Hi, I'd like us to build a delta picker robot in a frame on wheels, with a vacuum gripper on it. The buyers are packaging-machine builders. They roll it up to a conveyor to prove out a customer's packs, then either sell the cell as it stands or take the robot out and hang it in a bigger machine of their own. So the robot itself has to cover a 1,600 mm circle with 8 kg on the tool flange, gripper included; inside our frame a 900 mm circle will do. Packs are up to 300 x 200 mm and 3 kg, with their tops 600 to 750 mm above the floor. Conveyors up to 1,000 mm wide must run straight through. I want 50 picks a minute at full load all shift, and a pack may need a quarter turn within 0.2 s on the way.

It has to go through a goods door 1.7 m wide and 2.7 m high with the robot parked, and weigh no more than 400 kg without the control cabinet. The halls are dusty and things get splashed, so IP54. Supply is 220 V three-phase, with 3.5 kW of motors. Builders bring their own grippers too, so the tool flange is ISO 9409-1-50-4-M6. When somebody hits the stop, the arms mustn't sink, and we must be able to free a trapped hand without running the drives.

We'd sell about 200 a year. To be worth it for them, each has to cost us under 12,000 dollars to build. We have the usual machine builder's shop for cutting, machining, sheet metal, welding and coating. Foundries, forges, moulders, extruders, composite firms, gear makers and electronics houses are all within a day's drive.

The designer's answer:

**What the circle demands**

The hardest point is the rim of the 1,600 mm circle at its lowest level. I put the platform's ball centres 745 to 1,095 mm below the shoulders, and the shoulders 1,970 mm above the floor. The cup lips hang 359 mm lower, so they work from 866 down to 516 mm. The 8 kg count from the flange.

**Design decisions**

1. **Swinging arms.** A delta with carriages on upright columns needs those columns outside the packs' path, 800 + 180 = 980 mm from the centre. A builder who hangs the robot in a machine of his own would have to make room for them down to the conveyor. Three arms that swing from one base, 200 mm from its centre, leave the sides open.

2. **Links of 500 and 1,050 mm.** At the far rim a leg must span hypot(800 + 200 - 96, 1,095) = 1,420 mm. It can stretch to 1,550 mm. With 900 mm rods it would end at 1,400 mm and miss.

3. **Open ball sockets.** At the rim a rod leans asin(800/1,050) = 50 degrees sideways, far more than a closed spherical rod end allows. I use 25 mm balls in acetal-lined sockets that reach 2 mm past the centre. Two springs of about 130 N each draw every pair of sockets together. I estimate the worst rod load at 1,300 N. On the stud's 11 mm neck, 15 mm from the ball's centre, that gives 1,300 x 15 / 131 mm3 = 149 N/mm2. A notch factor of about 1.4 at the fillet makes that 209, against some 0.4 x 800 = 320 that bar tempered to 800 endures stroke after stroke.

4. **Carbon fibre rods, 22 x 18 mm.** Each tube weighs 0.17 kg. Aluminium of that size weighs 0.30 kg, or nearly 0.8 kg more over six fast-moving rods.

5. **Shoulder drives.**
   - I estimate 92 Nm to hold the load at the worst place, and 267 Nm while the platform gains 10 m/s2.
   - A standard 1 kW servo gives 3.18 x 40 x 0.92 = 117 Nm continuously. The gearbox allows 270 Nm peak.
   - Its planetary stages alone make 32:1 and would give only 94 Nm. A 60:48 spur stage adds the rest and offsets the motor by 81 mm into its cover.
   - 4,000 rpm gives 600 deg/s.
   - At peak the hub's seven M6 screws share 270 / 0.0315 = 8.6 kN, with a dowel beside them.

6. **The fourth motor rides on the platform.** A telescopic shaft from the base would tilt atan(800/745) = 47 degrees at each joint and stretch from 745 to 1,356 mm. The motor and gearbox cost 2.5 kg of moving mass instead. Gripper, pack and the geared rotor have about 0.051 kg m2. A quarter turn in 0.2 s asks 157 rad/s2, or 8 Nm, against 15 Nm rated. Sideways, 8 kg x 10 m/s2 x 0.3 m = 24 Nm loads bearings that are rated for 120 Nm.

7. **Two 100 mm cups on an acetal block.** A 3 kg pack lifted at 10 m/s2 pulls 59 N. One cup at 0.32 bar, with the other uncovered, still holds about 220 N. A 4 mm restrictor in each cup limits what an uncovered one leaks. The block sits on unequal flats, so it fits one way only. Disc springs keep its screw tight as the acetal creeps.

8. **A welded steel frame.** Aluminium profile is lighter, but 400 kg leaves room for steel, and the cost aim favours it. Posts of 100 x 100 x 4 mm stand 1,220 mm apart, and the lower rails end 265 mm above the floor, so the conveyor passes. If one castor lifts, two on a diagonal carry 200 kg each at the mass limit, against 250 kg.

9. **The robot comes out in one piece.** Three M16 bolts hang it from pads, and two hollow dowels locate it. Its vacuum valve unscrews from a shelf on the frame. The pads are machined in one set-up once their cradle is welded, so they lie in one plane and the dowels fit the crown. Welding the cradle into the frame may pull them a little, so they are checked again afterwards.

10. **Stopping and freeing.** Each 8 Nm brake holds 8 x 40 = 320 Nm at the shoulder. Three guarded buttons under the trunk release one brake each, while torque is off. Stops at -38.5 and +96.5 degrees, half a degree beyond the working range, meet a steel fork on the arm. Its prongs are meant to bend in a crash, and it is then renewed.

**Why the castings come from sand**

The crown, housings, covers and arms are hollow or pocketed shapes, at 200 or 600 a year. Die-casting tools of this size would burden so few machines and work against the 12,000 dollars. Sand casting in A356 asks for draft, walls of 4 mm and more, and machining only at seats and holes. The arm is 40 mm thick, pocketed from both sides to a 6 mm web. A rib ties the outer screw boss to the solid part, so that it is fed while it freezes.

**How the other families are made**

- Frame: S235 tube, sawn and drilled, with laser-cut plates; welded and powder-coated. The roof is folded DC01 sheet.
- Panels, grilles and arm plates: laser-cut 5052 sheet.
- Trunk and wrist cover: one fluted 6063 extrusion, so one die serves both.
- Rod ends, flange and rings: turned 6061. The platform is milled from 6061 plate.
- Studs, pins and tool shaft: turned stainless steel.
- Liners and bushes: turned acetal. Gaskets: die-cut foam.
- Bought: servos, gearboxes, carbon tubes, castors, connectors, cups, valve and hose.

**Cables and hoses that move**

Drives, safety relay and vacuum pump stand in a separate cabinet. Its cables plug into a panel under the crown. The fourth motor's harness hangs in a loop from the trunk, then follows the rear arm and one rod. A gland at the trunk and a clip at the platform take the pull off its plugs. The 40 mm vacuum hose is tied along a rod of the right arm, so only its lower loop flexes.

**Order of assembly and service**

1. Weld the cradle of cross members and machine its pads. Weld the frame round it, tap the post caps and coat. Bolt in the lower rails and castors.
2. Build gearboxes and motors into their housings. Screw these, the trunk and the connector panel to the crown; wire it and close the lid.
3. Hoist the base up against the pads and bolt it.
4. Fit face rings, stop pins, arms and motor covers. Pin each arm level and store its zero.
5. Bond the rods in a jig that sets their length, and build the platform with its drive. Click the liners onto the balls, snap the rods over them and hook in the springs.
6. Fit gripper, harness, hose and roof.

For service, the crown's lid lifts out between the cross members once the roof is off.

**Check against the brief**

- 1,600 mm circle: met by geometry; a leg needs 1,420 of its 1,550 mm, and the sockets' swing of 50 degrees is just enough.
- 900 mm circle in the frame: met with a controller limit; a pack reaches 450 + 180 = 630 mm, and the frame's side is at 710 mm. The hose loop's way past the posts is to be tested.
- 8 kg: holding met on estimate, 92 against 117 Nm. Peak to be tested: 267 of 270 Nm leaves almost nothing, so the new drives must bring room here too. The motors' heat under their covers is still to be worked out.
- 50 picks a minute: missed on my estimate, and to be tested. I expect 60 short strokes a minute to be sustainable, but not 100, and a pick takes two, there and back: that makes 30 picks. The shoulder motors, gearboxes and ratio must be sized anew for the torque over a 1.2 s pick with 8 kg, at some cost in mass and money. If 3.5 kW of motors can't do it, the buyer must choose between pace and power.
- Quarter turn in 0.2 s: met by calculation, 8 of 15 Nm before the hose's drag.
- Packs of 300 x 200 mm and 3 kg: met for size, as the cups span 240 x 100 mm, and for weight, as the gripper takes about 4 of the 8 kg; the cups' grip on each customer's packs is to be tested.
- Pack tops at 600 to 750 mm: met, 516 to 866 mm.
- Conveyor: met, 1,220 mm clear for 1,000; its legs must stand outside the lower rails.
- Door: met; 1,533 of 1,700 mm over castors swung outward, and 2,373 of 2,700 mm high.
- Mass: open. The budget is 72 + 260 + 4 = 336 kg, but both the robot's 72 kg and the frame's 260 kg look optimistic and the total may near 380 kg. The new shoulder drives may use up the 20 kg left, so add up the pieces with them before release, and weigh the first one. The guard is moved separately and isn't in this sum; the brief excepts only the cabinet, so the buyer must say whether it counts.
- IP54: to be tested; the louvres and grilles rely on filter mats. If these let dust or splashes through, the openings must be closed.
- 220 V and 3.5 kW: met with the present drives, 3 x 1 + 0.5 kW, which leaves nothing for stronger ones.
- Tool flange: met, with four M6 on a 50 mm circle, a 31.5 mm recess and a 6 mm pin hole.
- No sinking: met when held, 320 against 92 Nm; the moment of brake closing is to be tested. Hand release: provided, to be tested. A freed arm sinks slowly, so somebody must hold the platform up; the force that takes is to be worked out.
- 12,000 dollars: not costed, which must be done with the new drives before release. Sand castings, standard servos, the shared extrusion and the steel frame serve it.

Weak spots that remain:

- A level rear arm reaches 717 mm, 7 mm past the frame, and the hose loop swings wider. A guard must stand round the cell. We must supply it with each frame, with a door switch that stops the arms, and openings for the conveyor through which nobody can reach them; it stands on the floor, and its price joins the costing. This need is missed until the guard's distance from the arms and the hose loop, and the size and depth of its conveyor openings, are worked out.
- With this gripper the hose allows a quarter turn each way, though the axis can do a full turn.
- At the top of the rim a rod passes the wrist cover and signal box by only 2 to 3 mm. Tolerances and bending at full pace must be set against that, and the box or cover made slimmer if they use it up.
- The tilting load on the shoulder gearboxes' bearings still needs the supplier's confirmation.
- The frame works on its braked castors, without feet, so its sway at full pace is to be tested, and feet added if it is too great.
- The ball studs' collars stay seated at full load only with about 14 kN of preload: 1,300 N x 30 mm, over the 2.8 mm core radius of their seats. So each is tightened to 36 Nm, with a torque wrench on its flats. At a friction of 0.18 that gives 36 / 2.42 mm = 14.9 kN. At 0.12 it gives 21 kN, and about 560 N/mm2 in the stud's 7.8 mm relief, twist included; such bar yields at about 600. The seats of so short a stud may settle and use up the margin over 14 kN, so the preload that stays is to be measured on samples; below 14 kN the studs need wider collars.

**Too slow, and open at the sides**

The model that follows still has the present shoulder drives and no guard. The guard holds up every delivery, since the arms could strike a bystander. The drives hold up release too, until 50 picks are reached or the buyer has chosen.

design.py (build123d, millimetres) builds the pieces and their assembly, and ends with product, the parts list, where each made piece names the folder of its shop programs. Its other words: bodies: what moves as one, the first standing still; joins: how the copies of a body hold; joints: a tree, each at 0 in the pose drawn; loops: pins that close a linkage; couples: gears, screws, belts and cables; springs: their two ends; cables: drawn only; order: each copy with the way it comes from, and how far; show: about six seconds of the product at work; slings: cloth or cord fast to two bodies; yearly: how many are made in a year; spec: the ratings, loads, sizes and flows of such a product; drives: what moves each axis; tools: tool points with their payload; unit: two parts of one bought reducer or screw. Part 1 of 4:

FILE: design.py
"""Four-axis delta picker, 1600 mm and 8 kg, hung in a wheeled frame, with a two-cup vacuum gripper."""
from bisect import bisect
from collections import namedtuple
from functools import cache
from itertools import accumulate
from math import acos, asin, atan2, copysign, cos, degrees, hypot, pi, radians, sin, sqrt, tan

from build123d import *


# ---- Linkage
SHOULDER_Z, SHOULDER_R, FIRST_ARM = 1970, 200, 210      # height, radius and azimuth of the left shoulder
ARM_L, ROD_L, ROD_GAP, PLATFORM_R = 500, 1050, 130, 96
# The platform covers 1600 mm across from 745 to 1095 mm below the shoulders; the controller keeps it off the posts of this frame.
ARM_UP, ARM_DOWN, OVERRUN = -38, 96, 0.5                # degrees below level; the buffers stand OVERRUN beyond
POSE, TOOL_ANGLE = (3, -34, 50), -36

# ---- Frame
FRAME_W, FRAME_H = 1420, 2335                           # roof, members and lugs leave each arm 10 degrees beyond its upper limit, for a crash
POST, POST_WALL, POST_OVER = 100, 4, 10                 # the posts rise above the rails, so that the roof clears the elbows
CASTOR_H, CASTOR_PITCH, WHEEL_D, TRAIL = 155, 70, 125, 38
FOOT_T, FOOT_TAB = 10, 120
SILL_W, SILL_H = 80, 100                                # the lower rails
WELD_RELIEF = 8                                         # their lower end edges are bevelled over the 4 mm fillet at each post's foot
CLEAT, CLEAT_T, CLEAT_L, CLEAT_HOLE, CLEAT_PITCH = 50, 5, 64, 32, 36
RAIL_W, RAIL_H, RAIL_WALL, VENT_D = 50, 70, 3, 4        # the roof rails stand upright
MEMBER, MEMBER_WALL = 50, 5                             # the cross members' square tube
WRAP_L, WRAP_H, WRAP_T = 175, 80, 5                     # the plate round each top corner
GUSSET, GUSSET_T, GUSSET_TOE = 115, 10, 10              # at the front right corner
RECESS, RECESS_SUNK = [(10, 20, 3.5), (64, 20, 3.5), (10, 74, 3.5)], 6
KNEE_L, KNEE_W, KNEE_H, KNEE_MITRE = 70, 80, 40, 55     # the short block at the front left corner; its length counts at half its height
MEMBER_X, MEMBER_Y, SIDE_MEMBER_Y = 313, 355, -80       # the crown's lid lifts out between the cross members
# The mounting pads end PAD_NOSE inside their bolts. Once welded to the members they are faced, tapped and bored in one set-up
PAD_L, PAD_W, PAD_T, PAD_NOSE = 90, 60, 22, 22
POST_CAP_T = 20                                         # tapped for the roof after welding
STRIP_L, STRIP_W, STRIP_T, PLUG_WELD = 60, 24, 10, 8    # nut strips, plug-welded inside the tubes
ROOF_W, ROOF_H, ROOF_T, ROOF_BEND, CUSHION_D = 1444, 34, 2, 2, 30
POST_Z, ROOF_Z = CASTOR_H + FOOT_T, FRAME_H + POST_OVER + POST_CAP_T
POST_L, SPAN = FRAME_H + POST_OVER - POST_Z, FRAME_W - 2 * POST
POST_AT, MEMBER_Z = (FRAME_W - POST) / 2, FRAME_H - MEMBER / 2
SILL_OFF = (SILL_W - POST) / 2                          # the lower rails lie flush with the outside of the posts
CLEAT_ROW = (-CLEAT_PITCH / 2, CLEAT_PITCH / 2)

# ---- Crown; heights count from the shoulder axes
LUG_R, LUG_D, LUG_SEAT_D, LUG_Z, LUG_BOLT_Z, LUG_BORE = 310, 66, 36, 241, 243, 28
Sleeve = namedtuple("Sleeve", "d bore length pressed")                    # hollow dowels round a screw; so much of their length is pressed in
LUG_SLEEVE, SLEEVED_LUGS = Sleeve(22, 17, 12, 6), 2                       # two of them locate the robot on its pads
CROWN_TOP = FRAME_H - MEMBER - PAD_T - SHOULDER_Z
RIM_Z, RIM_R, MOUTH_R, DECK_Z, CEILING_Z, CROWN_WALL = CROWN_TOP - 6, 286, 268, 282, 272, 6
NECK_Z, NECK_FLOOR, NECK_BOSS, NECK_SEAT = 215, 222, 229, 226             # the flat underside, and the seats of the screws inside
DISH_R, DISH_FLARE = 254, 36                                              # the dish at its underside, and what it gains up to the deck
LOBE_AT, LOBE_R, LOBE_FLARE, LOBE_BLEND = (196, -118), 98, 18, 40         # it swells over each drive housing
NECK_X, NECK_S = -40, 118                                                 # the middle of each housing's screws
NECK_BOLTS = [(x, y) for x in (-44, 44) for y in (-36, 36)]
NECK_DOWELS, NECK_BORE = [(-48, 0), (48, 0)], 56
TRUNK_BORE, TRUNK_L = 72, 250
LOUVRE_R, LOUVRE_W, LOUVRE_TOP, LOUVRE_ANGLES = LOBE_R + 8, 10, 262, (-20, -9, 2, 13)      # about the middle of each lobe
LID_R, LID_T, LID_SCREW_R, LID_SCREWS = 284, 3, 279, 12
GASKET_T, GASKET_GAP, SPACER_D, GASKET_HOLE = 3, 2, 6, 5.5                # closed-cell foam, squeezed by a third against a hard stop
REBATE_R, STRIP_SEAL_W = 273, 5                                           # the lid's seal lies in a rebate of the rim
BAY_ANGLE, BAY_AT, BAY_L, BAY_W = 270, (160, 4), 166, 144                 # the connector bay opens downward behind the left drive
BAY_RIM, BAY_CORNER, PANEL_T = 14, 20, 4
POWER_X, SIGNAL_X, SOCKET_CUT, SOCKET_HOLES = 44, -12, (86, 35), (103, 32)      # size 16B bulkhead housings
HOLDER_X, HOLDER_THREAD, CELL_D, CELL_L = -54, 20, 14.5, 50.5             # the encoders' backup cell, IEC size AA
LID_GLAND = (-130, 60)
BOARD_R, BOARD_ANGLE, BOARD_Z, BOARD_L, BOARD_W, BOARD_T = 175, 36, 234, 110, 72, 1.6
BOARD_HOLES = [(x, y) for x in (-50, 50) for y in (-31, 31)]
EARTH_AT, EARTH_Z = (-105, 30), 234
GLAND_PLATE_D, GLAND_PLATE_H, GLAND_FLOOR, GLAND_SEAT, GLAND_PCD = 124, 42, 5, 6, 56
M12_ENGAGED, M12_PLUG_L = 9, 42                                           # round connectors to IEC 61076-2
HOOD_W, HOOD_L, HOOD_BASE, HOOD_THREAD, HOOD_GLAND = 30, 38, 12, 20, 20   # the square connector of the harness, under the trunk
HOOD_INSERT, HOOD_SCREWS, HOOD_SEAT = 18, [(-11, -11), (11, 11)], 23      # two screws lock it

# ---- Shoulder drive: x outward, y up, z along the axis from the middle of the arm toward the motor
FACE_S, SEAM_S, FACE_WALL, FACE_WEB, HOUSING_WALL = 53, 202, 14, 7, 4.5
SEAM_RIM, SEAM_FOOT, SEAM_HEAD, SEAM_DEPTH, NECK_FLANGE = 13, 11, 9, 18, 16
# Sections of the sculpted skins: where each lies, its inner and outer side, its foot, widest line and top, and how full its corners are
# (2 an ellipse, 4 nearly square): outer top, outer foot, inner top, inner foot.
SEAM_ROW = (-100, 76, -72, 48, 178, 3.2, 2.8, 4, 3.2)
HOUSING_ROWS = [(44, -95, 101, -149, -35, 150, 2.1, 2.2, 3, 1.5), (FACE_S, -101, 107, -155, -35, 156, 2.1, 2.2, 3, 1.5),
                (66, -105, 112, -158, -35, 162, 2.1, 2.2, 3, 1.5), (88, -105, 111, -147, -28, 166, 2.1, 2.1, 3.1, 1.7),
                (145, -103, 95, -109, 8, 173, 2.5, 2.3, 3.5, 2.4), (SEAM_S, *SEAM_ROW), (SEAM_S + 9, -100, 74, -66.5, 53, 178, 3.2, 2.8, 4, 3.2)]
# The shoulder flares up into the crown; its sections lie level, and their foot and top count along the axis.
FLARE_ROWS = [(20, -86, 70, 10, 108, 172, 2.6, 2.6, 3, 3), (100, -92, 78, 12, 112, 178, 2.5, 2.5, 3, 3), (160, -100, 80, 16, 116, 184, 2.3, 2.3, 3, 3),
              (NECK_Z, -122, 94, 20, 118, 198, 2.2, 2, 3, 3), (NECK_Z + 9, -128, 98, 19, 118, 201, 2.2, 2, 3, 3)]
DENT, DENT_X, DENT_DEPTH = [(84, 198), (180, 192), (140, 88)], 86, 14        # the V in the outer flank: corners as z and y
CREASE, CREASE_W, CREASE_DEPTH = [(188, 0), (66, 104)], 22, 7                # the furrow that climbs the flank: its ends as z and y
RIBS, RIB_H = [[(66, -62), (156, -18)], [(74, -110), (184, -34)]], 5         # along the lower flank, likewise
LOBE_FIELDS = [[(22, -99, 6), (84, -64, 6), (72, -108, 20), (28, -141, 6)], [(13, -101, 6), (18, -143, 6), (-14, -140, 12), (-54, -88, 6)]]
LOBE_DEPTH = 2                                                               # of these two sunk fields under the face ring
KEEL_CUT, KEEL_SLOPE, GRILLE_SLOPE = 3, 32.5, 23                             # the flat band under housing and cover, and how each climbs
COVER_S, COVER_L, COVER_WALL, COVER_EDGE, COVER_RAKE = SEAM_S + GASKET_GAP, 230, 4, 30, 9
COVER_ROWS = [(0, *SEAM_ROW), (70, -90, 66, -47, 68, 184, 3.2, 2.8, 4, 3.2), (140, -84, 60, -21, 90, 198, 3.1, 2.9, 3.8, 3.2),
              (COVER_L - COVER_EDGE, -81, 56, 3, 108, 204, 3, 2.9, 3.6, 3.2)]
COVER_CLIMB = 15                                                             # of its middle line; it is drawn from the sand that way
COVER_SCREW_Y, COVER_SEAT, SCALLOP_D, SCALLOP_L = (112, 52, -28), 10, 9, 140
DIMPLES, DIMPLE_D, DIMPLE_DEPTH = [(-12, 152), (-40, 72), (2, 70)], 14, 1.5
GRILLE_S, GRILLE_L, HATCH_S, HATCH_L, KEEL_PLATE_W, KEEL_PLATE_T = 96, 160, 148, 96, 46, 2
GRILLE_HOLES, KEEL_BORE, KEEL_REACH = (-45, -15, 15, 45), 24, 14
OUTPUT_S, OUTPUT_D, HUB_PCD = 16, 80, 63                # gearbox flange to ISO 9409-1-63
NOSE_D, CASE_FLANGE_D, CASE_FLANGE_T, CASE_PCD, CASE_PILOT = 110, 145, 8, 135, 120
CASE_END, RING_GEAR, STAGES = 122, 72, (8, 4)
# A spur stage ahead of the planets lifts the motor into the slanting cover
SPUR_MODULE, SPUR_TEETH, SPUR_S, SPUR_W, SPUR_ANGLE = 1.5, (60, 48), 130, 16, 105
SPUR_PILOT, SPUR_PCD, SPUR_SCREWS, SPUR_SEAT, MOTOR_S, MOTOR_FLANGE_T = 94, 105, (-145, -75, 75, 145), 157, 186, 16
RING_D, RING_T, RING_LIP, RING_SCREW_R, RING_SCREWS = 184, 20, 5, 82, (-85, 35, 155)
ZERO_AT, ZERO_D, ZERO_DEPTH = (RING_SCREW_R, 0), 8, 10          # mastering: an 8 mm pin through the level arm enters the housing
# A prong of the stop fork bears a drive's peak torque. In a crash the buffer's jacket gives half a degree; then the prong bends at about 700 Nm
# and takes 110 J in 9 degrees. Arm and rotor carry 55 J at top speed, and the rotor's share puts 420 Nm on the gearbox
FORK_T, FORK_HALF, FORK_TIP, FORK_ROOT, FORK_END, PRONG_ROOT, PRONG_TIP = 10, 25, 60, 97, 128, 17.5, 8
FORK_SCREWS, FORK_SLEEVE = [(114, -11), (114, 11)], Sleeve(14, 10.5, 16, 10)      # the sleeves keep the fork from slipping
BUFFER_D, BUFFER_H, BUFFER_PIN = 20, 11, 12                     # the pins go through the face ring into the housing
BUFFER_LEAD = degrees(asin((FORK_HALF + BUFFER_D / 2) / RING_SCREW_R))
BUFFER_ANGLES = (-ARM_UP + OVERRUN + BUFFER_LEAD, -ARM_DOWN - OVERRUN - BUFFER_LEAD)

Motor = namedtuple("Motor", "square pilot pcd hole shaft stick body length stator bore stack front rear plugs")
ARM_MOTOR = Motor(100, 95, 115, 9, 19, 55, 140, 164, 90, 52, (30, 86), (20, 47, 14), (15, 35, 11), ((-32, 95), (-8, 120), (18, 128)))
WRIST_MOTOR = Motor(60, 50, 70, 5.5, 14, 30, 83, 103, 54, 31, (20, 62), (15, 32, 9), (10, 26, 8), ((0, 32), (0, 60)))
PLUG_W, PLUG_L, PLUG_H = 18, 20, 8

# ---- Upper arm
ARM_T, ARM_WEB, ARM_EDGE, ARM_DRAFT, HUB_D, TIP_R = 40, 6, 4, 1.5, 104, 17
ARM_OUTLINE = [(20, -30), (312, -11, 200), (418, 20, 90), (497, -13), (505, 11), (415, 60, 110), (20, 34)]   # x, y, corner radius
ARM_POCKET = [(152, 30), (345, 42), (297, 2), (152, -8)]
ARM_PLATE = [(130, 35), (384, 52), (302, -5), (130, -16)]
ARM_PLATE_T, ARM_PLATE_SCREWS = 1.5, [(141, 10), (280, 19.5)]
# The outer screw's boss is the end of a rib, which feeds it from the solid part of the arm as the casting freezes
ARM_BOSS_D, ARM_RIB_L, ARM_RIB_ANGLE, ARM_RIB_BLEND = 14, 30, -45, 5
HUB_DISH_D, HUB_DISH, HUB_SEAT = 88, 3, -7
ARM_EYES = [(410, 33), (438, 27)]                                         # tapped for clips
PIN_D, PIN_L, PIN_COLLAR, PIN_SEAT = 20, 70, 24, 19.5

# ---- Rods and ball joints
BALL_D, STUD_NECK, STUD_COLLAR, STUD_FLATS, STUD_THREAD = 25, 11, 18, 15, 15
STUD_H = (ROD_GAP - PIN_L) / 2
TUBE_D, TUBE_BORE, TUBE_GAP, ROD_OFFSET = 22, 18, 0.5, 3                  # the gap lets the bonding jig set each rod's length
END_HEAD, END_NECK, END_D, END_L, END_SPIGOT, END_BACK, END_STEP = 36, 18, 24, 85, 30, 12.5, 22
LINER_D, LINER_L, LINER_MOUTH, BALL_PLAY = 29, 10, 16, 0.04
SOCKET_LIP = 2                      # the seat follows the ball past its centre: the liner clicks on, and the rod end then keeps it shut
END_OPENING, SNAP_BORE, SNAP_BARB, SNAP_L = 22, 20, 0.3, 1.6              # the liner snaps through the back of the socket
SPRING_AT, SPRING_Y, SPRING_PIN_D, SPRING_PIN_L = 54, 19.5, 6, 58
SPRING_IN = 4                       # the pins stand inboard of the balls, so that the springs keep the rods from rolling
BUSH_D, BUSH_L, BUSH_BORE = 8.8, 14.4, 6.05                               # each hook lies on a bush that turns on its pin
BUSH_RIB_D, BUSH_RIB_W, BUSH_GROOVE = 11.5, 1.5, 3
# A spring's lengths count to the middle of its hooks' wire; with its initial tension it pulls about 130 N
SPRING_D, SPRING_WIRE, SPRING_COILS = 14, 2.5, 35
HOOK_L = 16                         # open half hooks on straight necks: a mouth of 10.25 passes the bush when the spring is pulled 5 further
SPRING_FREE = (SPRING_COILS + 1) * SPRING_WIRE + 2 * HOOK_L
SPRING_L = ROD_GAP - 2 * SPRING_IN + BUSH_D + SPRING_WIRE
# The two ends at the right elbow are faced for flat plates: the near one carries the hose's elbow, the far one keeps the tube off its socket.
CHEEK_T, CHEEK_SCREWS, CHEEK_EYE, HOSE_EYE = 4, [(40, 0), (63, 0)], 24, (72, 90)                 # along the rod, and across
HOSE_CHEEK = [(-21, -20, 17), (78, -13, 6), (78, 16, 6), (64, 32, 12), (94, 112, 13), (56, 106, 14), (-21, 16, 17)]
GUARD_CHEEK = [(-21, 20, 17), (-21, -18, 17), (56, -52, 30), (122, -56, 12), (112, -14, 8), (78, -14, 4), (78, 13, 6)]
TUBE_L = round(ROD_L - 2 * (END_L + TUBE_GAP))

# ---- Platform, fourth axis and gripper; heights count from the platform's ball centres
PLATFORM_T, PLATFORM_HUB, EAR_END, PLATFORM_CHAMFER = 20, 84, PLATFORM_R + 10, 3
WINDOWS = [(0, 70, 24, 44, 7), (60, 66, 14, 48, 6.5)]                     # in each ear and between them: azimuth, radius, sizes and corner
BOX_TURN, BOX_Z, BOX_L, BOX_W, BOX_H = 240, 46, 64, 20, 30                # the grey box for the gripper's signals, on the motor's cover between two rods
BOX_SCREWS, BOX_SEAT, BOX_GLANDS, BOX_GLAND_L = (9, 21), 11, [(12, -5), (12, 5)], 10
WRIST_TURN = 300                                                          # the motor's plugs face the rear rod
WRIST_CASE_D, WRIST_NOSE, WRIST_MOTOR_Z, WRIST_RATIO, WRIST_RING = 64, -45, 40, 10, 45
WRIST_COLLAR_D, WRIST_COLLAR_T, WRIST_CASE_PCD = 86, 5, 79                # the gearbox's collar lies sunk in the platform
WRIST_FACE, WRIST_OUTPUT_D, WRIST_HUB_PCD, WRIST_HUB_DEPTH = -50, 40, 31.5, 7.8     # its output, to ISO 9409-1-31.5-4-M5
SHELL_R, SHELL_BORE, SHELL_L, FLUTES, FLUTE_R, PORT_R, PORT_ANGLES = 54, 49, 136, 24, 3.5, 47, (60, 180, 300)
SLOT_W, SOCKET_REACH = 20, 66                                             # the motor's sockets stand out through a slot in the cover
WRIST_SOCKET_D, ACCESS_PLUG = 16, (10, 8)                                 # a screw plug shuts the way to the gearbox's clamp screw
GROMMET_LIP, GROMMET_LIP_T, GROMMET_SQUEEZE = 3, 2, 0.3                   # a grommet fills the slot, and its lips hold the cover's wall
# A square bar under the platform clamps the motor's cables below their plugs, in the gap that the rods never sweep
CABLE_BAR, CABLE_ARM_FROM, CABLE_ARM_TO, CABLE_ARM_TURN, CABLE_ARM_SCREWS = 12, 37, 128, 307, [(43, 0), (52, 0)]
BLANKING = [(120, 15), (135, 35)]                                         # azimuth and height of the two screws in the cover's side
WRIST_CAP_T, WRIST_CAP_EDGE = 8, 3
FLANGE_D, FLANGE_Z, FLANGE_T, FLANGE_PCD, FLANGE_RECESS, RECESS_DEPTH = 63, -73, 26, 50, 31.5, 6      # ISO 9409-1-50-4-M6
FLANGE_SEAT, TOOL_DOWEL_HOLE, PIN_HOLE_H7 = 14, 10, 6.01                  # the flange's own screws lie well under its recess
WRIST_ZERO_Z, WRIST_ZERO_DEPTH, EAR_HOLE_R = 18, 8, 94                    # mastering: a two-pin gauge joins the flange's rim to an ear
SHAFT_D, SHAFT_L, SHAFT_FLANGE_D, SHAFT_FLANGE_T, SHAFT_BLEND, SHAFT_BORE, SHAFT_BORE_L = 34, 122, 72, 8, 2, 22, 90
TANG_D, TANG_FLATS, TANG_L, FOOT_D, FOOT_H = 26, (-11, 8), 15, 60, 8      # the flats are unequal, so the block fits one way only
# The block's screw bottoms on the tang, and two disc springs keep 2.1 to 2.8 kN on the acetal as it creeps or cools
BOLT_D, BOLT_L, BOLT_THREAD, WASHER_D, WASHER_T, WASHER_SUNK, DISC_D, DISC_T = 12, 80, 16, 37, 3, 2, 28, 1.5
BLOCK_L, BLOCK_W, BLOCK_H, BLOCK_CORNER, BLOCK_EDGE = 220, 80, 90, 12, 3
GALLERY_Z, GALLERY_L, CUP_X, SWITCH_X = -48, 194, 70, 66
BLOCK_Z = FLANGE_Z - SHAFT_L - FOOT_H
CUP_D, CUP_H, CUP_SQUEEZE, NIPPLE_H, RESTRICTOR = 100, 54, 1, 12, 4
HOSE_D, HOSE_BORE, HOSE_PITCH, HOSE_RIB, HOSE_FROM, HOSE_TO = 40, 32, 14, 2, 268, 800      # between these two it lies along its rod
ELBOW_D, ELBOW_L, ELBOW_AT, ELBOW_TURN, CUFF_L, CUFF_SEAT = 48, 80, 44, -51, 26, 8
CUFF_GRIP, CUFF_TURN, ORANGE = 12, 180, "#e8601c plastic"
VALVE_Y, VALVE_Z, VALVE_D, VALVE_H, SHELF_T, SHELF_L, SHELF_W, SHELF_H = -500, FRAME_H - 122, 92, 60, 5, 96, 60, 112
SHELF_HOLES, VALVE_X = (-18, 18), 58
Clip = namedtuple("Clip", "bore band hole reach")                         # rubber-lined P-clips
TUBE_CLIP, HARNESS_CLIP, LEAD_CLIP = Clip(16, 15, 6.4, 18), Clip(12, 15, 6.4, 16), Clip(4, 9, 4.3, 10)
CLIP_WALL, CLIP_TAB, MEMBER_CLIP_AT, FLANGE_CLIP_ANGLE = 2, 1.2, -280, -15

# ---- Threads and fasteners
G18, G12, G34 = 9.728, 20.955, 26.441                                     # ISO 228 pipe threads
PITCH = {3: 0.5, 4: 0.7, 5: 0.8, 6: 1, 8: 1.25, 10: 1.5, 12: 1.5, 16: 2, 20: 1.5, G18: 0.907, G12: 1.814, G34: 1.814}
CORE = {3: 2.5, 4: 3.3, 5: 4.2, 6: 5, 8: 6.8, 10: 8.5, 12: 10.5, 16: 14, 20: 18.5, G18: 8.8, G12: 19, G34: 24.5}
CLEAR = {3: 3.4, 4: 4.5, 5: 5.5, 6: 6.6, 8: 9, 10: 11, 16: 17.5}
COUNTERBORE = {5: 10, 6: 11, 10: 18}
TAP_DEPTH = {"board": 8, "earth": 11, "lid": 10, "cover": 10, "stop": 28, "port": 16, "stud": 18, "flange": 15, "shaft": 20, "barb": 18,
             "cup": 17, "switch": 11, "cheek": 10, "clip": 9, "bar": 14, "cable arm": 11}
CAP_HEAD = {3: (5.5, 2.5), 4: (7, 3), 5: (8.5, 4), 6: (10, 5), 8: (13, 6), 10: (16, 8), 16: (24, 14)}     # across, key
BUTTON_HEAD = {4: (7.6, 2.5), 5: (9.5, 3), 6: (10.5, 4), 8: (14, 5), 10: (17.5, 6)}
SINK, DRILL_POINT = {5: 11.4}, 140
SLIP_FIT = {5: 5.03, 8: 8.03, 12: 12.05, 14: 14.04, 22: 22.08}            # holes that slide over an m6 dowel
PRESS_FIT = {5: 4.98, 6: 5.98, 8: 7.97, 14: 13.97, 22: 21.97}             # and holes that grip it
UP, DOWN = (Align.CENTER, Align.CENTER, Align.MIN), (Align.CENTER, Align.CENTER, Align.MAX)
FLIP = Rot(180, 0, 0)


def polar(r, angle):
    return r * cos(radians(angle)), r * sin(radians(angle))


def ring_of(pcd, count, start=0):
    return [polar(pcd / 2, start + 360 * k / count) for k in range(count)]


def turned_about(point, angle, shift=(0, 0)):
    (x, y), (c, s) = point, polar(1, angle)
    return shift[0] + x * c - y * s, shift[1] + x * s + y * c


HUB_HOLES = ring_of(HUB_PCD, 8, 22.5)
HUB_DOWEL = HUB_HOLES.pop(6)
CASE_HOLES = ring_of(CASE_PCD, 8, 22.5)
SPUR_WHEEL, SPUR_PINION = (SPUR_MODULE * teeth for teeth in SPUR_TEETH)
MOTOR_AT = polar((SPUR_WHEEL + SPUR_PINION) / 2, SPUR_ANGLE)
SPUR_HOLES = [polar(SPUR_PCD / 2, SPUR_ANGLE + a) for a in SPUR_SCREWS]
MOTOR_HOLES = [turned_about(p, 0, MOTOR_AT) for p in ring_of(ARM_MOTOR.pcd, 4, 45)]
RING_HOLES = [polar(RING_SCREW_R, a) for a in RING_SCREWS]
BUFFER_HOLES = [polar(RING_SCREW_R, a) for a in BUFFER_ANGLES]
PORTS = [polar(PORT_R, a) for a in PORT_ANGLES]
LUGS = ring_of(2 * LUG_R, 3)
LID_HOLES = ring_of(2 * LID_SCREW_R, LID_SCREWS, 15)
BAY = Rot(0, 0, BAY_ANGLE) * Pos(*BAY_AT, 0)
PANEL_HOLES = [*[(x, side * (BAY_W - BAY_RIM) / 2) for x in (-55, 55) for side in (-1, 1)], *[(end * (BAY_L - BAY_RIM) / 2, 0) for end in (-1, 1)]]
BAY_SCREWS = [turned_about(turned_about(p, 0, BAY_AT), BAY_ANGLE) for p in PANEL_HOLES]
NECK_AT = (SHOULDER_R + NECK_X, -NECK_S)
BOARD_BOSSES = [turned_about((BOARD_R + y, -x), BOARD_ANGLE) for x, y in BOARD_HOLES]
SOCKET_EARS = [(a * SOCKET_HOLES[0] / 2, b * SOCKET_HOLES[1] / 2) for a in (-1, 1) for b in (-1, 1)]
SOCKET_SCREWS = [turned_about(p, 90, (x, 0)) for x in (POWER_X, SIGNAL_X) for p in SOCKET_EARS]
BUTTON_HOLES = ring_of(GLAND_PCD, 3)                    # each brake's button lies toward its arm
FLANGE_HOLES, FLANGE_DOWEL = ring_of(FLANGE_PCD, 4, 45), (FLANGE_PCD / 2, 0)
WRIST_HOLES, WRIST_CASE_HOLES = ring_of(WRIST_MOTOR.pcd, 4, 45), ring_of(WRIST_CASE_PCD, 8, 22.5)
WRIST_HUB_HOLES, WRIST_HUB_DOWEL = ring_of(WRIST_HUB_PCD, 4, 22.5), polar(WRIST_HUB_PCD / 2, 67.5)
WRIST_ZERO_AT, EAR_CLIP_AT = polar(EAR_HOLE_R, 0), polar(EAR_HOLE_R, 240)
CABLE_ARM_HOLES = [turned_about(p, CABLE_ARM_TURN) for p in CABLE_ARM_SCREWS]
CASTOR_HOLES = [(a * CASTOR_PITCH / 2, b * CASTOR_PITCH / 2) for a in (-1, 1) for b in (-1, 1)]
FOOT_HOLES = [p for y in CLEAT_ROW for p in ((POST / 2 + CLEAT_HOLE, SILL_OFF + y), (SILL_OFF + y, POST / 2 + CLEAT_HOLE))]
SOCKET_HEIGHTS = [WRIST_MOTOR_Z - PLATFORM_T / 2 + z for _, z in WRIST_MOTOR.plugs]


# ---- Sketches and features that several pieces use
def half_section(*points):
    """The half section (r, z) of a round piece."""
    with BuildSketch(Plane.XZ) as section:
        Polygon(*points, align=None)
    return section.sketch


def outline(points, plane=Plane.XY):
    """A polygon; a third number on a point rounds that corner."""
    with BuildSketch(plane) as shape:
        Polygon(*[p[:2] for p in points], align=None)
        for x, y, *r in points:
            if r and r[0]:
                fillet(shape.vertices().sort_by_distance((x, y, 0))[0], r[0])
    return shape.sketch


def rounded(length, width, r, plane):
    with BuildSketch(plane) as shape:
        RectangleRounded(length, width, r)
    return shape.sketch


def box_section(w, h, wall, plane=Plane.XY):
    with BuildSketch(plane) as section:
        RectangleRounded(w, h, 2 * wall)
        RectangleRounded(w - 2 * wall, h - 2 * wall, wall, mode=Mode.SUBTRACT)
    return section.sketch


def hexagon(flats, z):
    with BuildSketch(Plane.XY.offset(z)) as shape:
        RegularPolygon(flats / 2, 6, major_radius=False)
    return shape.sketch


def top(z):
    return Plane.XY.offset(z)


def bottom(z):
    """The face at z that looks down, with x and y as seen from below."""
    return Plane((0, 0, z), (1, 0, 0), (0, 0, -1))


def facing(point, normal):
    return Plane(point, z_dir=normal)


def spots(z, points, way=1):
    """Mouths of holes at height z, in a face that looks up (1) or down (-1)."""
    return [facing((x, y, z), (0, 0, way)) for x, y in points]


def radial(r, azimuth, z):
    """The mouth of a hole in the side of a round piece."""
    return facing((*polar(r, azimuth), z), (*polar(1, azimuth), 0))


def bore(mouths, d, depth, lead=0, point=False):
    """Holes into the piece being built, with a lead-in chamfer and a drill's point if asked for."""
    r, tip = d / 2, point * d / 2 / tan(radians(DRILL_POINT / 2))
    mouth = [(r + lead, 0), (r, -lead)] if lead else [(r, 0)]
    tool = Solid.revolve(half_section((0, 0), *mouth, (r, -depth), (0, -depth - tip)).face(), 360, Axis.Z)
    add([m.location * tool for m in mouths], mode=Mode.SUBTRACT)


def tapped(mouths, d, depth):
    """Blind threads, drilled three pitches deeper."""
    bore(mouths, CORE[d], depth + 3 * PITCH[d], point=True)
    bore(mouths, d, depth)


def countersunk(mouths, d, depth):
    bore(mouths, CLEAR[d], depth, lead=(SINK[d] - CLEAR[d]) / 2)


def revolved(*points):
    with BuildPart() as piece:
        revolve(half_section(*points), Axis.Z)
    return piece.part


def sleeve(inside, outside, z0, z1):
    return revolved((inside / 2, z0), (outside / 2, z0), (outside / 2, z1), (inside / 2, z1))


def socket_depth(hollow):
    """Of the hole that takes a hollow dowel's free end."""
    return hollow.length - hollow.pressed + 0.5


# ---- Sculpted skins
SKIN_DRAFT = tan(radians(1.6))


def round_corner(across, high, power, count=7):
    """Evenly spaced points of a round corner from (across, 0) to (0, high), drafted from x = 0."""
    turns = [(cos(radians(k / 2)) ** (2 / power), sin(radians(k / 2)) ** (2 / power)) for k in range(180)] + [(0, 1)]
    fine = [Vector(across * a, (high - copysign(SKIN_DRAFT * across * a, high)) * b) for a, b in turns]
    run = [0, *accumulate((b - a).length for a, b in zip(fine, fine[1:]))]
    marks = [(bisect(run, s := run[-1] * k / count) - 1, s) for k in range(1, count)]
    return [fine[0], *(fine[i] + (fine[i + 1] - fine[i]) * ((s - run[i]) / (run[i + 1] - run[i])) for i, s in marks), fine[-1]]


def hoop(plane, inner, outer, low, belt, high, *powers):
    """One section of a skin: an outer and an inner half, which meet on the parting line x = 0."""
    with BuildSketch(plane) as section:
        with BuildLine():
            for across, (above, below) in ((outer, powers[:2]), (inner, powers[2:])):
                points = round_corner(across, low - belt, below)[::-1] + round_corner(across, high - belt, above)[1:]
                out = copysign(1, across)
                Spline([p + Vector(0, belt) for p in points], tangents=[(out, SKIN_DRAFT), (-out, SKIN_DRAFT)], tangent_scalars=(1, 1))
        make_face()
    return section.sketch


def row_at(rows, z):
    """The section at z, on curves that pass through the given rows and never overshoot them."""
    rates = [[(v - u) / (b[0] - a[0]) for u, v in zip(a, b)] for a, b in zip(rows, rows[1:])]
    slopes = [rates[0], *([2 * p * q / (p + q) if p * q > 0 else 0 for p, q in zip(a, b)] for a, b in zip(rates, rates[1:])), rates[-1]]
    k = min(max(bisect([row[0] for row in rows], z) - 1, 0), len(rows) - 2)
    h = rows[k + 1][0] - rows[k][0]
    t = (z - rows[k][0]) / h
    return tuple((1 + 2 * t) * (1 - t) ** 2 * a + t * (1 - t) ** 2 * h * p + t * t * (3 - 2 * t) * b + t * t * (t - 1) * h * q
                 for a, b, p, q in zip(rows[k], rows[k + 1], slopes[k], slopes[k + 1]))


def thinned(row, side, foot=None, head=None):
    z, inner, outer, low, belt, high, *powers = row
    return z, inner + side, outer - side, low + (foot or side), belt, high - (head or side), *powers


def flank(row, y, side=1):
    """x of a section's outer (1) or inner (-1) side at the height y."""
    _, inner, outer, low, belt, high, *powers = row
    across, rise, power = outer if side > 0 else inner, abs((high if y > belt else low) - belt), powers[2 * (side < 0) + (y <= belt)]
    x = across
    for _ in range(3):
        x = across * (1 - (abs(y - belt) / (rise - SKIN_DRAFT * abs(x))) ** power) ** (1 / power)
    return x


def spread(first, last, count):
    return [first + (last - first) * k / count for k in range(count + 1)]


def skin(rows, plane_at=top):
    with BuildPart() as body:
        loft([hoop(plane_at(z), *sizes) for z, *sizes in rows])
    return body.part


# ---- Frame
def on_plane(plane, points):
    return [Plane(plane.from_local_coords((x, y, 0)), plane.x_dir, plane.z_dir) for x, y in points]


# The faces of post and lower rail that have a nut strip behind them.
POST_SEATS = [Plane((POST / 2, SILL_OFF, SILL_H + CLEAT_HOLE), (0, 0, 1), (1, 0, 0)),
              Plane((SILL_OFF, POST / 2, SILL_H + CLEAT_HOLE), (0, 0, 1), (0, 1, 0))]
SILL_SEATS = [Plane((end * (SPAN / 2 - CLEAT_HOLE), 0, side * SILL_H / 2), (1, 0, 0), (0, 0, side)) for end in (-1, 1) for side in (1, -1)]
STRIP_HOLES = [(0, y) for y in CLEAT_ROW]


def strip_mouths(faces):
    return [mouth for face in faces for mouth in on_plane(face, STRIP_HOLES)]


def make_nut_strip():
    with BuildPart() as strip:
        extrude(rounded(STRIP_W, STRIP_L, 5, Plane.XY), STRIP_T)
        bore(spots(STRIP_T, STRIP_HOLES), 8, STRIP_T)
    return strip.part


def make_post():
    with BuildPart() as post:
        extrude(box_section(POST, POST, POST_WALL), POST_L)
        bore(strip_mouths(POST_SEATS), CLEAR[8], POST_WALL + 1)
        bore(POST_SEATS, PLUG_WELD, POST_WALL + 1)
    return post.part


def make_lower_rail():
    with BuildPart() as rail:
        extrude(box_section(SILL_W, SILL_H, POST_WALL, Plane.YZ), SPAN / 2, both=True)
        for end in (-1, 1):
            x, z = end * SPAN / 2, -SILL_H / 2
            extrude(outline([(x, z), (x - end * WELD_RELIEF, z), (x, z + WELD_RELIEF)], Plane.XZ), SILL_W / 2, both=True, mode=Mode.SUBTRACT)
        bore(strip_mouths(SILL_SEATS), CLEAR[8], POST_WALL + 1)
        bore(SILL_SEATS, PLUG_WELD, POST_WALL + 1)
    return rail.part


def make_cleat():
    with BuildPart() as cleat:
        extrude(outline([(0, 0), (CLEAT, 0), (CLEAT, CLEAT_T), (CLEAT_T, CLEAT_T), (CLEAT_T, CLEAT), (0, CLEAT)], Plane.XZ), CLEAT_L / 2, both=True)
        bore(spots(CLEAT_T, [(CLEAT_HOLE, y) for y in CLEAT_ROW]), CLEAR[8], CLEAT_T)
        bore([facing((CLEAT_T, y, CLEAT_HOLE), (1, 0, 0)) for y in CLEAT_ROW], CLEAR[8], CLEAT_T)
    return cleat.part


def make_foot_plate():
    edge, inner = -POST / 2, SILL_W - POST / 2
    with BuildPart() as foot:
        extrude(outline([(edge, edge, 8), (FOOT_TAB, edge, 6), (FOOT_TAB, inner, 6), (inner, FOOT_TAB, 6), (edge, FOOT_TAB, 6)]), FOOT_T)
        bore(spots(FOOT_T, FOOT_HOLES), CLEAR[8], FOOT_T)
        bore(spots(FOOT_T, CASTOR_HOLES), 8, FOOT_T)
    return foot.part


LONG_MEMBER, SHORT_MEMBER = FRAME_W - 2 * RAIL_W, 2 * MEMBER_X - MEMBER
SIDE_MEMBER = (LONG_MEMBER - MEMBER) / 2 - MEMBER_X
MEMBER_CLIP_SEAT = Plane((MEMBER_CLIP_AT, -MEMBER / 2, 0), (1, 0, 0), (0, -1, 0))


def roof_tube(length, wide=MEMBER, high=MEMBER, wall=MEMBER_WALL):
    with BuildPart() as tube:
        extrude(box_section(wide, high, wall, Plane.YZ), length / 2, both=True)
        bore(spots(high / 2, [(length / 4, 0)]), VENT_D, wall + 1)      # weld vent
    return tube.part


def make_roof_rail():
    return roof_tube(SPAN, RAIL_W, RAIL_H, RAIL_WALL)


def make_long_member():
    with BuildPart() as member:
        add(roof_tube(LONG_MEMBER))
        bore([MEMBER_CLIP_SEAT], 5, MEMBER_WALL + 1)
    return member.part


def make_short_member():
    return roof_tube(SHORT_MEMBER)


def make_side_member():
    return roof_tube(SIDE_MEMBER)


def make_corner_plate():
    """Wraps the post's outer corner, which is its origin."""
    t, leg, r = WRAP_T, WRAP_L - WRAP_T, 2 * POST_WALL
    with BuildPart() as plate:
        extrude(outline([(-t, -t, r + t), (leg, -t), (leg, 0), (0, 0, r), (0, leg), (-t, leg)]), WRAP_H)
    return plate.part


def make_gusset():
    with BuildPart() as gusset:
        extrude(outline([(0, 0), (GUSSET, 0), (GUSSET, GUSSET_TOE), (GUSSET_TOE, GUSSET), (0, GUSSET)]), GUSSET_T)
        extrude(outline(RECESS, top(GUSSET_T)), -RECESS_SUNK, mode=Mode.SUBTRACT)
    return gusset.part


def make_corner_block():
    """x = 0 bears on the post."""
    half = KNEE_H / 2
    lean = half * tan(radians(KNEE_MITRE))
    with BuildPart() as block:
        extrude(outline([(0, -half), (KNEE_L - lean, -half), (KNEE_L + lean, half), (0, half)], Plane.XZ), KNEE_W / 2, both=True)
    return block.part


def make_post_cap():
    with BuildPart() as cap:
        extrude(rounded(POST - 4, POST - 4, 10, Plane.XY), POST_CAP_T)
        bore([top(POST_CAP_T)], 10, POST_CAP_T)
    return cap.part


def make_pad():
    """z = 0 is the face that the lug bears on."""
    with BuildPart() as pad:
        with Locations((-PAD_NOSE, 0, 0)):
            Box(PAD_L, PAD_W, PAD_T, align=(Align.MIN, Align.CENTER, Align.MIN))
        bore([top(PAD_T)], 16, PAD_T)
        bore([bottom(0)], PRESS_FIT[LUG_SLEEVE.d], LUG_SLEEVE.pressed, lead=0.5)
    return pad.part


ROOF_HOLES = [(a * POST_AT, b * POST_AT) for a in (-1, 1) for b in (-1, 1)]
ROOF_FLAT = ROOF_W / 2 - ROOF_T - ROOF_BEND                # half the flat top


def make_roof():
    """A shallow tray, open downward; z = 0 is the underside of its top."""
    out, t, r = ROOF_W / 2, ROOF_T, ROOF_BEND
    edge = [(ROOF_FLAT - 1, t), (ROOF_FLAT - 1, 0), (out - t, 0, r), (out - t, t - ROOF_H), (out, t - ROOF_H), (out, t, r + t)]
    with BuildPart() as roof:
        Box(2 * ROOF_FLAT, 2 * ROOF_FLAT, t, align=UP)
        for k in range(4):
            extrude(outline(edge, Plane.XZ.rotated((0, 0, 90 * k))), ROOF_FLAT, both=True)
        bore(spots(t, ROOF_HOLES), CLEAR[10], t)
    return roof.part


def make_cushion():
    """Carries the middle of the roof."""
    return sleeve(0, CUSHION_D, 0, ROOF_Z - FRAME_H)


def make_castor_plate():
    with BuildPart() as plate:
        extrude(rounded(94, 94, 10, top(CASTOR_H - 4)), 4)
        revolve(half_section((0, 151), (36, 151), (36, 145), (32, 141), (8, 141), (8, 134.9), (14, 134.9), (14, 131), (0, 131)), Axis.Z)
        bore(spots(CASTOR_H, CASTOR_HOLES), CLEAR[8], 4)
    return plate.part


def make_castor_fork():
    axle = WHEEL_D / 2
    with BuildPart() as fork:
        revolve(half_section((8.05, 135), (37, 135), (37, 141), (8.05, 141)), Axis.Z)
        for y in (-22, 26):
            extrude(outline([(-26, 136), (-22, 112, 20), (TRAIL - 14, axle - 14, 10), (TRAIL + 18, axle - 14, 10), (TRAIL + 10, 110, 20), (26, 136)],
                            Plane.XZ.offset(y)), 4, dir=(0, 1, 0))
        extrude(outline([(30, 139), (30, 135), (70, 132), (104, 122), (105, 126), (71, 136)], Plane.XZ), 17, both=True)      # brake pedal
        with Locations((TRAIL, 0, axle)):
            Cylinder(6, 56, rotation=(90, 0, 0))
        with Locations((TRAIL, -29, axle), (TRAIL, 29, axle)):
            Cylinder(9, 6, rotation=(90, 0, 0))
    return fork.part


def make_castor_wheel():
    return revolved((6.05, -21.8), (14, -21.8), (16, -9), (42, -9), (45, -17), (51, -17), (51, 17), (45, 17), (42, 9), (16, 9), (14, 21.8),
                    (6.05, 21.8))


def make_castor_tyre():
    with BuildPart() as tyre:
        revolve(outline([(51, -17), (WHEEL_D / 2, -16, 7), (WHEEL_D / 2, 16, 7), (51, 17)], Plane.XZ), Axis.Z)
    return tyre.part


# ---- Crown
THIRDS = [Rot(0, 0, 120 * k) for k in range(3)]
LOBES = [turned_about(LOBE_AT, 120 * k) for k in range(3)]
UNDER_Z, FILTER_T = NECK_Z - 4, 4                       # the underside as cast


def swell(z):
    """How far the dish has opened at z: 0 at its underside, 1 at the deck."""
    u = (z - NECK_Z) / (DECK_Z - NECK_Z)
    return u * (1.9 - 0.9 * u)


def dish(low, high, wall=0):
    """A round dish with three lobes, flaring upward."""
    plans = []
    for z in spread(low, high, 5):
        r = DISH_R + DISH_FLARE * swell(z) - wall * (1.3 - 0.3 * swell(z))
        with BuildSketch(top(z)) as plan:
            Circle(r)
            with Locations(*LOBES):
                Circle(LOBE_R + LOBE_FLARE * swell(z) - wall)
            fillet(plan.vertices().filter_by(lambda v: abs(hypot(v.X, v.Y) - r) < 0.01 and abs(v.Y) > 0.01), LOBE_BLEND + wall)
        plans.append(plan.sketch)
    with BuildPart() as body:
        loft(plans)
    return body.part


def bay_section(z, inset=0, place=BAY):
    return rounded(BAY_L - 2 * inset, BAY_W - 2 * inset, BAY_CORNER - inset, Plane(place * Pos(0, 0, z)))


def all_necks(points):
    return [turned_about(turned_about(p, 0, NECK_AT), 120 * k) for k in range(3) for p in points]


def crown_outside(stock=0):
    """The crown's outer body, with so much stock on its rim and on the seats of its lugs."""
    seat = LUG_SEAT_D / 2
    with BuildPart() as body:
        add(dish(UNDER_Z, DECK_Z))
        revolve(half_section((0, DECK_Z), (RIM_R + 0.5, DECK_Z), (RIM_R - 0.1 * stock, RIM_Z + stock), (0, RIM_Z + stock)), Axis.Z)
        for turn in THIRDS:
            loft([rounded(LUG_D + 50 - less, LUG_D - less, (LUG_D - less) / 2 - 1, Plane(turn * Pos(LUG_R - 25, 0, z)))
                  for z, less in ((LUG_Z, 4), (DECK_Z, 0))])
            add(turn * Pos(LUG_R, 0, 0) * revolved((0, DECK_Z), (seat + 1.1, DECK_Z), (seat - 0.1 * stock, CROWN_TOP + stock), (0, CROWN_TOP + stock)))
    return body.part


def crown_room(stock=0):
    """The cored room, with the bosses for the screws, the connector bay, the board and the earth screw."""
    bosses = [*((p, 13, NECK_BOSS) for p in all_necks(NECK_BOLTS)), *((p, 8, NECK_BOSS) for p in PORTS), *((p, 6, NECK_BOSS + 2) for p in BAY_SCREWS),
              *((p, 5.5, BOARD_Z + stock) for p in BOARD_BOSSES), (EARTH_AT, 5.5, EARTH_Z + stock)]
    with BuildPart() as room:
        add(dish(NECK_FLOOR, CEILING_Z, CROWN_WALL))
        fillet([edge for face in room.faces().filter_by(Axis.Z) for edge in face.edges()], 3)
        revolve(half_section((0, CEILING_Z), (MOUTH_R - 0.5, CEILING_Z), (MOUTH_R + 0.5, RIM_Z + 12), (0, RIM_Z + 12)), Axis.Z)
        for (x, y), r, high in bosses:
            with Locations((x, y, NECK_FLOOR)):
                Cone(r + 0.1 * (high - stock * (r < 6) - NECK_FLOOR), r - 0.1 * stock * (r < 6), high - NECK_FLOOR, align=UP, mode=Mode.SUBTRACT)
        loft([bay_section(UNDER_Z - 20, BAY_RIM + 0.8), bay_section(NECK_BOSS + 4, BAY_RIM - 0.4)])
    return room.part


def louvre_ends(k, angle):
    """The middle of a louvre's round end, and a point outside the crown."""
    return [turned_about(turned_about(polar(r, angle), 0, LOBE_AT), 120 * k) for r in (LOUVRE_R, LOBE_R + LOBE_FLARE + LOUVRE_W)]

def make_crown():
    floor = NECK_BOSS - NECK_Z
    with BuildPart() as crown:
        add(crown_outside())
        split(bisect_by=top(NECK_Z), keep=Keep.TOP)
        add(crown_room(), mode=Mode.SUBTRACT)
        bore(spots(CROWN_TOP, LUGS), CLEAR[16], CROWN_TOP - LUG_Z)
        bore(spots(CROWN_TOP, LUGS[:SLEEVED_LUGS]), SLIP_FIT[LUG_SLEEVE.d], socket_depth(LUG_SLEEVE), lead=1)
        bore(spots(LUG_Z, LUGS, -1), LUG_BORE, LUG_BOLT_Z - LUG_Z)
        bore(spots(NECK_Z, all_necks([(0, 0)]), -1), NECK_BORE, floor)
        bore(spots(NECK_Z, all_necks(NECK_BOLTS), -1), CLEAR[10], floor)
        bore(spots(NECK_BOSS, all_necks(NECK_BOLTS)), COUNTERBORE[10], NECK_BOSS - NECK_SEAT)
        bore(spots(NECK_Z, all_necks(NECK_DOWELS), -1), SLIP_FIT[8], floor, lead=0.5)
        bore([bottom(NECK_Z)], TRUNK_BORE, floor)
        bore(spots(NECK_Z, PORTS, -1), CLEAR[5], floor)
        bore(spots(NECK_BOSS, PORTS), COUNTERBORE[5], NECK_BOSS - NECK_SEAT)
        bore([top(RIM_Z)], 2 * REBATE_R, GASKET_GAP)
        tapped(spots(RIM_Z, LID_HOLES), 4, TAP_DEPTH["lid"])
        tapped(spots(NECK_Z, BAY_SCREWS, -1), 4, TAP_DEPTH["lid"])
        tapped(spots(BOARD_Z, BOARD_BOSSES), 3, TAP_DEPTH["board"])
        tapped(spots(EARTH_Z, [EARTH_AT]), 5, TAP_DEPTH["earth"])
        with BuildSketch(top(NECK_Z)):
            for k in range(3):
                for angle in LOUVRE_ANGLES:
                    a, b = map(Vector, louvre_ends(k, angle))
                    SlotCenterPoint((a + b) / 2, b, LOUVRE_W)
        extrude(amount=LOUVRE_TOP - NECK_Z, mode=Mode.SUBTRACT)
    return crown.part


def make_crown_filter():
    """Lines a lobe behind its louvres."""
    wall = [(LOBE_R + LOBE_FLARE * swell(z) - CROWN_WALL, z) for z in spread(NECK_FLOOR + 6, CEILING_Z - 4, 8)]
    first, last = LOUVRE_ANGLES[0] - 8, LOUVRE_ANGLES[-1] + 8
    with BuildPart() as mat:
        revolve(outline(wall + [(r - FILTER_T, z) for r, z in reversed(wall)], Plane.XZ.rotated((0, 0, first))), Axis.Z, last - first)
    return mat.part


def make_lid():
    with BuildPart() as lid:
        Cylinder(LID_R, LID_T, align=UP)
        bore(spots(LID_T, LID_HOLES), CLEAR[4], LID_T)
        bore(spots(LID_T, [LID_GLAND]), 12.5, LID_T)
    return lid.part


def make_lid_seal():
    return sleeve(2 * (REBATE_R - STRIP_SEAL_W), 2 * REBATE_R, 0, GASKET_T)


def make_connector_panel():
    """z = 0 is its inner face."""
    with BuildPart() as panel:
        with BuildSketch():
            RectangleRounded(BAY_L, BAY_W, BAY_CORNER)
            with Locations((POWER_X, 0), (SIGNAL_X, 0)):
                RectangleRounded(*SOCKET_CUT, 2, rotation=90, mode=Mode.SUBTRACT)
        extrude(amount=PANEL_T)
        bore(spots(PANEL_T, PANEL_HOLES), CLEAR[4], PANEL_T)
        bore(spots(PANEL_T, SOCKET_SCREWS), 4, PANEL_T)
        bore(spots(PANEL_T, [(HOLDER_X, 0)]), HOLDER_THREAD + 0.5, PANEL_T)
    return panel.part


def make_panel_gasket():
    with BuildPart() as gasket:
        extrude(bay_section(0, place=Pos()), GASKET_T)
        extrude(bay_section(0, BAY_RIM, Pos()), GASKET_T, mode=Mode.SUBTRACT)
        bore(spots(GASKET_T, PANEL_HOLES), GASKET_HOLE, GASKET_T)
    return gasket.part


HOLDER_RIM, HOLDER_MOUTH, CAP_FLOOR, CONTACT_L = 3, 10, 11, 5           # the contact spring is 9 long when free
HOLDER_FLOOR = CAP_FLOOR - CELL_L - CONTACT_L


def make_cell_holder():
    """z = 0 bears on the panel."""
    r, room, end = HOLDER_THREAD / 2, CELL_D / 2 + 0.25, HOLDER_FLOOR - 3
    return revolved((0, end), (r - 1, end), (r - 1, -12), (r, -12), (r, 0), (r + 3, 0), (r + 3, HOLDER_RIM), (r, HOLDER_RIM), (r, HOLDER_MOUTH),
                    (room, HOLDER_MOUTH), (room, HOLDER_FLOOR), (0, HOLDER_FLOOR))


def make_cell_cap():
    r, end = HOLDER_THREAD / 2, HOLDER_MOUTH + 6
    return revolved((r, HOLDER_RIM), (r + 2, HOLDER_RIM), (r + 2, end - 1), (r + 1, end), (0, end), (0, CAP_FLOOR), (r, CAP_FLOOR))


def make_cell():
    return revolved((0, 0), (CELL_D / 2, 0), (CELL_D / 2, CELL_L - 1.2), (2.5, CELL_L - 1.2), (2.5, CELL_L), (0, CELL_L))


def make_spacer():
    """Sits in a hole of a gasket, and takes the screw's force."""
    return sleeve(4.2, SPACER_D, 0, GASKET_GAP)


def make_receptacle():
    (length, width), (across, along) = SOCKET_CUT, SOCKET_HOLES
    with BuildPart() as socket:
        extrude(rounded(across + 10, along + 11, 4, Plane.XY), 5)
        extrude(rounded(length + 7, width + 8, 5, Plane.XY), 28)
        extrude(rounded(length - 1, width - 1, 2, Plane.XY), -20)
        extrude(rounded(length, width, 2, top(28)), -12, mode=Mode.SUBTRACT)
        with Locations(top(16)), GridLocations(9, 12, 8, 2):
            Cylinder(1.25, 9, align=UP)
        bore(spots(5, SOCKET_EARS), CLEAR[4], 5)
    return socket.part


def make_board():
    with BuildPart() as board:
        Box(BOARD_L, BOARD_W, BOARD_T, align=UP)
        bore(spots(BOARD_T, BOARD_HOLES), 3.2, BOARD_T)
    return board.part


LOCK_WASHER_T, EARTH_LUG_T, EARTH_LUG_L = 0.6, 1, 22


def make_lock_washer():
    with BuildPart() as washer:
        add(sleeve(5.3, 10, 0, LOCK_WASHER_T))
        with PolarLocations(5, 12):
            Box(2.4, 0.8, LOCK_WASHER_T, align=UP, mode=Mode.SUBTRACT)
    return washer.part


def make_earth_lug():
    """Its barrel points along x."""
    with BuildPart() as lug:
        with BuildSketch():
            Circle(5)
            Rectangle(12, 5, align=(Align.MIN, Align.CENTER))
            Circle(5.3 / 2, mode=Mode.SUBTRACT)
        extrude(amount=EARTH_LUG_T)
        add(facing((0, 0, 3), (1, 0, 0)).location * sleeve(4, 6, 10, EARTH_LUG_L))
    return lug.part


@cache
def shell_section():
    """The fluted extrusion of the trunk and the wrist cover, with three screw ports."""
    with BuildSketch() as room:
        Circle(SHELL_BORE)
        with Locations(*PORTS):
            Circle(5.5, mode=Mode.SUBTRACT)
        fillet(room.vertices().filter_by(lambda v: abs(hypot(v.X, v.Y) - SHELL_BORE) < 0.01 and abs(v.Y) > 1), 1.5)
    with BuildSketch() as section:
        Circle(SHELL_R)
        with Locations(*ring_of(2 * SHELL_R + 3, FLUTES, 180 / FLUTES)):
            Circle(FLUTE_R, mode=Mode.SUBTRACT)
        add(room.sketch, mode=Mode.SUBTRACT)
        with Locations(*PORTS):
            Circle(CORE[5] / 2, mode=Mode.SUBTRACT)
    return section.sketch


def shell(length):
    with BuildPart() as tube:
        extrude(shell_section(), length)
        bore(spots(length, PORTS) + spots(0, PORTS, -1), 5, TAP_DEPTH["port"])
    return tube.part


def make_trunk():
    return shell(TRUNK_L)


GLAND_PLATE_GROOVES, GROOVE_W, GROOVE_DEPTH = (7, 24), 11, 9


def make_gland_plate():
    r = GLAND_PLATE_D / 2
    fins = [p for z in GLAND_PLATE_GROOVES for p in ((r, z), (r - GROOVE_DEPTH, z), (r - GROOVE_DEPTH, z + GROOVE_W), (r, z + GROOVE_W))]
    with BuildPart() as plate:
        revolve(half_section((0, 0), (r - 1, 0), (r, 1), *fins, (r, GLAND_PLATE_H - 1), (r - 1, GLAND_PLATE_H), (TRUNK_BORE / 2, GLAND_PLATE_H),
                             (TRUNK_BORE / 2, GLAND_FLOOR), (0, GLAND_FLOOR)), Axis.Z)
        bore(spots(0, PORTS, -1), CLEAR[5], GLAND_PLATE_H)
        bore(spots(0, PORTS, -1), COUNTERBORE[5], GLAND_SEAT)
        bore(spots(0, BUTTON_HOLES, -1), 12, GLAND_FLOOR)
        bore([bottom(0)], HOOD_THREAD, GLAND_FLOOR)
    return plate.part


def make_gland():
    with BuildPart() as gland:
        revolve(half_section((0, -8), (6, -8), (6, 5.5), (8.35, 5.5), (8.35, 16), (7.9, 17.2), (6, 22), (0, 22)), Axis.Z)
        extrude(hexagon(15, 0), 3.5)
        bore([top(22)], 7, 30)
    return gland.part


def make_trunk_socket():
    """An outlet, so female; z = 0 bears on the gland plate."""
    with BuildPart() as socket:
        extrude(rounded(HOOD_W, HOOD_W, 4, Plane.XY), HOOD_BASE)
        extrude(rounded(HOOD_INSERT, HOOD_INSERT, 4, top(HOOD_BASE)), 10)
        Cylinder(HOOD_THREAD / 2, 8, align=DOWN)
        bore(spots(HOOD_BASE, HOOD_SCREWS), 3, 10)
    return socket.part


def make_trunk_hood():
    """Is screwed onto the socket, and its gland grips the harness; z = 0 is its mouth."""
    r, end = HOOD_GLAND / 2 + 2, HOOD_L + HOOD_GLAND
    with BuildPart() as hood:
        extrude(rounded(HOOD_W + 8, HOOD_W + 4, 6, Plane.XY), HOOD_L)
        fillet(hood.faces().sort_by(Axis.Z)[-1].edges(), 3)
        extrude(hexagon(2 * r, HOOD_L), 6)
        revolve(outline([(0, HOOD_L), (r - 1, HOOD_L), (r - 1, end, 3), (0, end)], Plane.XZ), Axis.Z)
        extrude(rounded(HOOD_INSERT + 0.2, HOOD_INSERT + 0.2, 4, Plane.XY), 10.5, mode=Mode.SUBTRACT)
        bore(spots(HOOD_L, HOOD_SCREWS), CLEAR[3], HOOD_L)
        bore(spots(HOOD_L, HOOD_SCREWS), 6, HOOD_L - HOOD_SEAT)
        bore([top(end)], HARNESS_CLIP.bore + 2, end - 10)
    return hood.part


def make_plug():
    """A lead's female end; z = 0 is the mouth of its coupling nut; it is moulded round its cable."""
    return revolved((6, 0), (8, 0), (8, 12), (7, 12), (7, 14), (7.5, 14), (7.5, 30), (4.5, M12_PLUG_L), (3.3, M12_PLUG_L), (3.3, M12_ENGAGED),
                    (6, M12_ENGAGED))


def make_brake_button():
    """The cap lies below a guard collar."""
    return revolved((0, -18), (5, -18), (5, -9), (6, -9), (6, 0), (9, 0), (9, 8), (7.5, 8), (7.5, 3), (5, 3), (5, 5), (4, 6), (0, 6))


# ---- Drive housing and cover
SEAM = (SEAM_S, *SEAM_ROW)
SEAM_OPENING, KEEL_Y = thinned(SEAM, SEAM_RIM, SEAM_FOOT, SEAM_HEAD), SEAM[3] + KEEL_CUT
COVER_SCREWS = [(round(flank(thinned(SEAM, SEAM_RIM / 2 - 1), y, side), 1), y) for side in (-1, 1) for y in COVER_SCREW_Y]


def keel(seam, slope, z):
    """The flat underside of a housing or cover at z; its own z points down and its y along the drive."""
    return Plane((0, KEEL_Y + (z - seam) * tan(radians(slope)), z), (1, 0, 0), (0, -cos(radians(slope)), sin(radians(slope))))


def neck_plane(y, x=NECK_X, z=NECK_S):
    """Level, with x and y as in the crown."""
    return Plane((x, y, z), (1, 0, 0), (0, 1, 0))


def level(y):
    """Level, with its y along the drive."""
    return Plane((0, y, 0), (1, 0, 0), (0, -1, 0))


HATCH, GRILLE = keel(SEAM_S, KEEL_SLOPE, HATCH_S), keel(0, GRILLE_SLOPE, GRILLE_S)
HATCH_SCREWS = [(0, end * (HATCH_L / 2 - 10)) for end in (-1, 1)]
GRILLE_SCREWS = [(0, end * (GRILLE_L / 2 - 8)) for end in (-1, 1)]
NECK_CEILING, ROOM_S, KEEL_WALL = NECK_Z - NECK_FLANGE, FACE_S + FACE_WEB, 6


def dent(wall=0):
    """The V-shaped hollow in the outer flank; wall moves it inward."""
    middle = sum(map(Vector, DENT), Vector()) / 3
    with BuildPart() as hollow:
        loft([outline([(*tuple(middle + (Vector(p) - middle) * (size + wall / 16))[:2], 6 * size + wall) for p in DENT],
                      Plane((x, 0, 0), (0, 0, 1), (-1, 0, 0))) for x, size in ((DENT_X - DENT_DEPTH - wall, 0.35), (DENT_X + DENT_DEPTH, 1.45))])
    return hollow.part
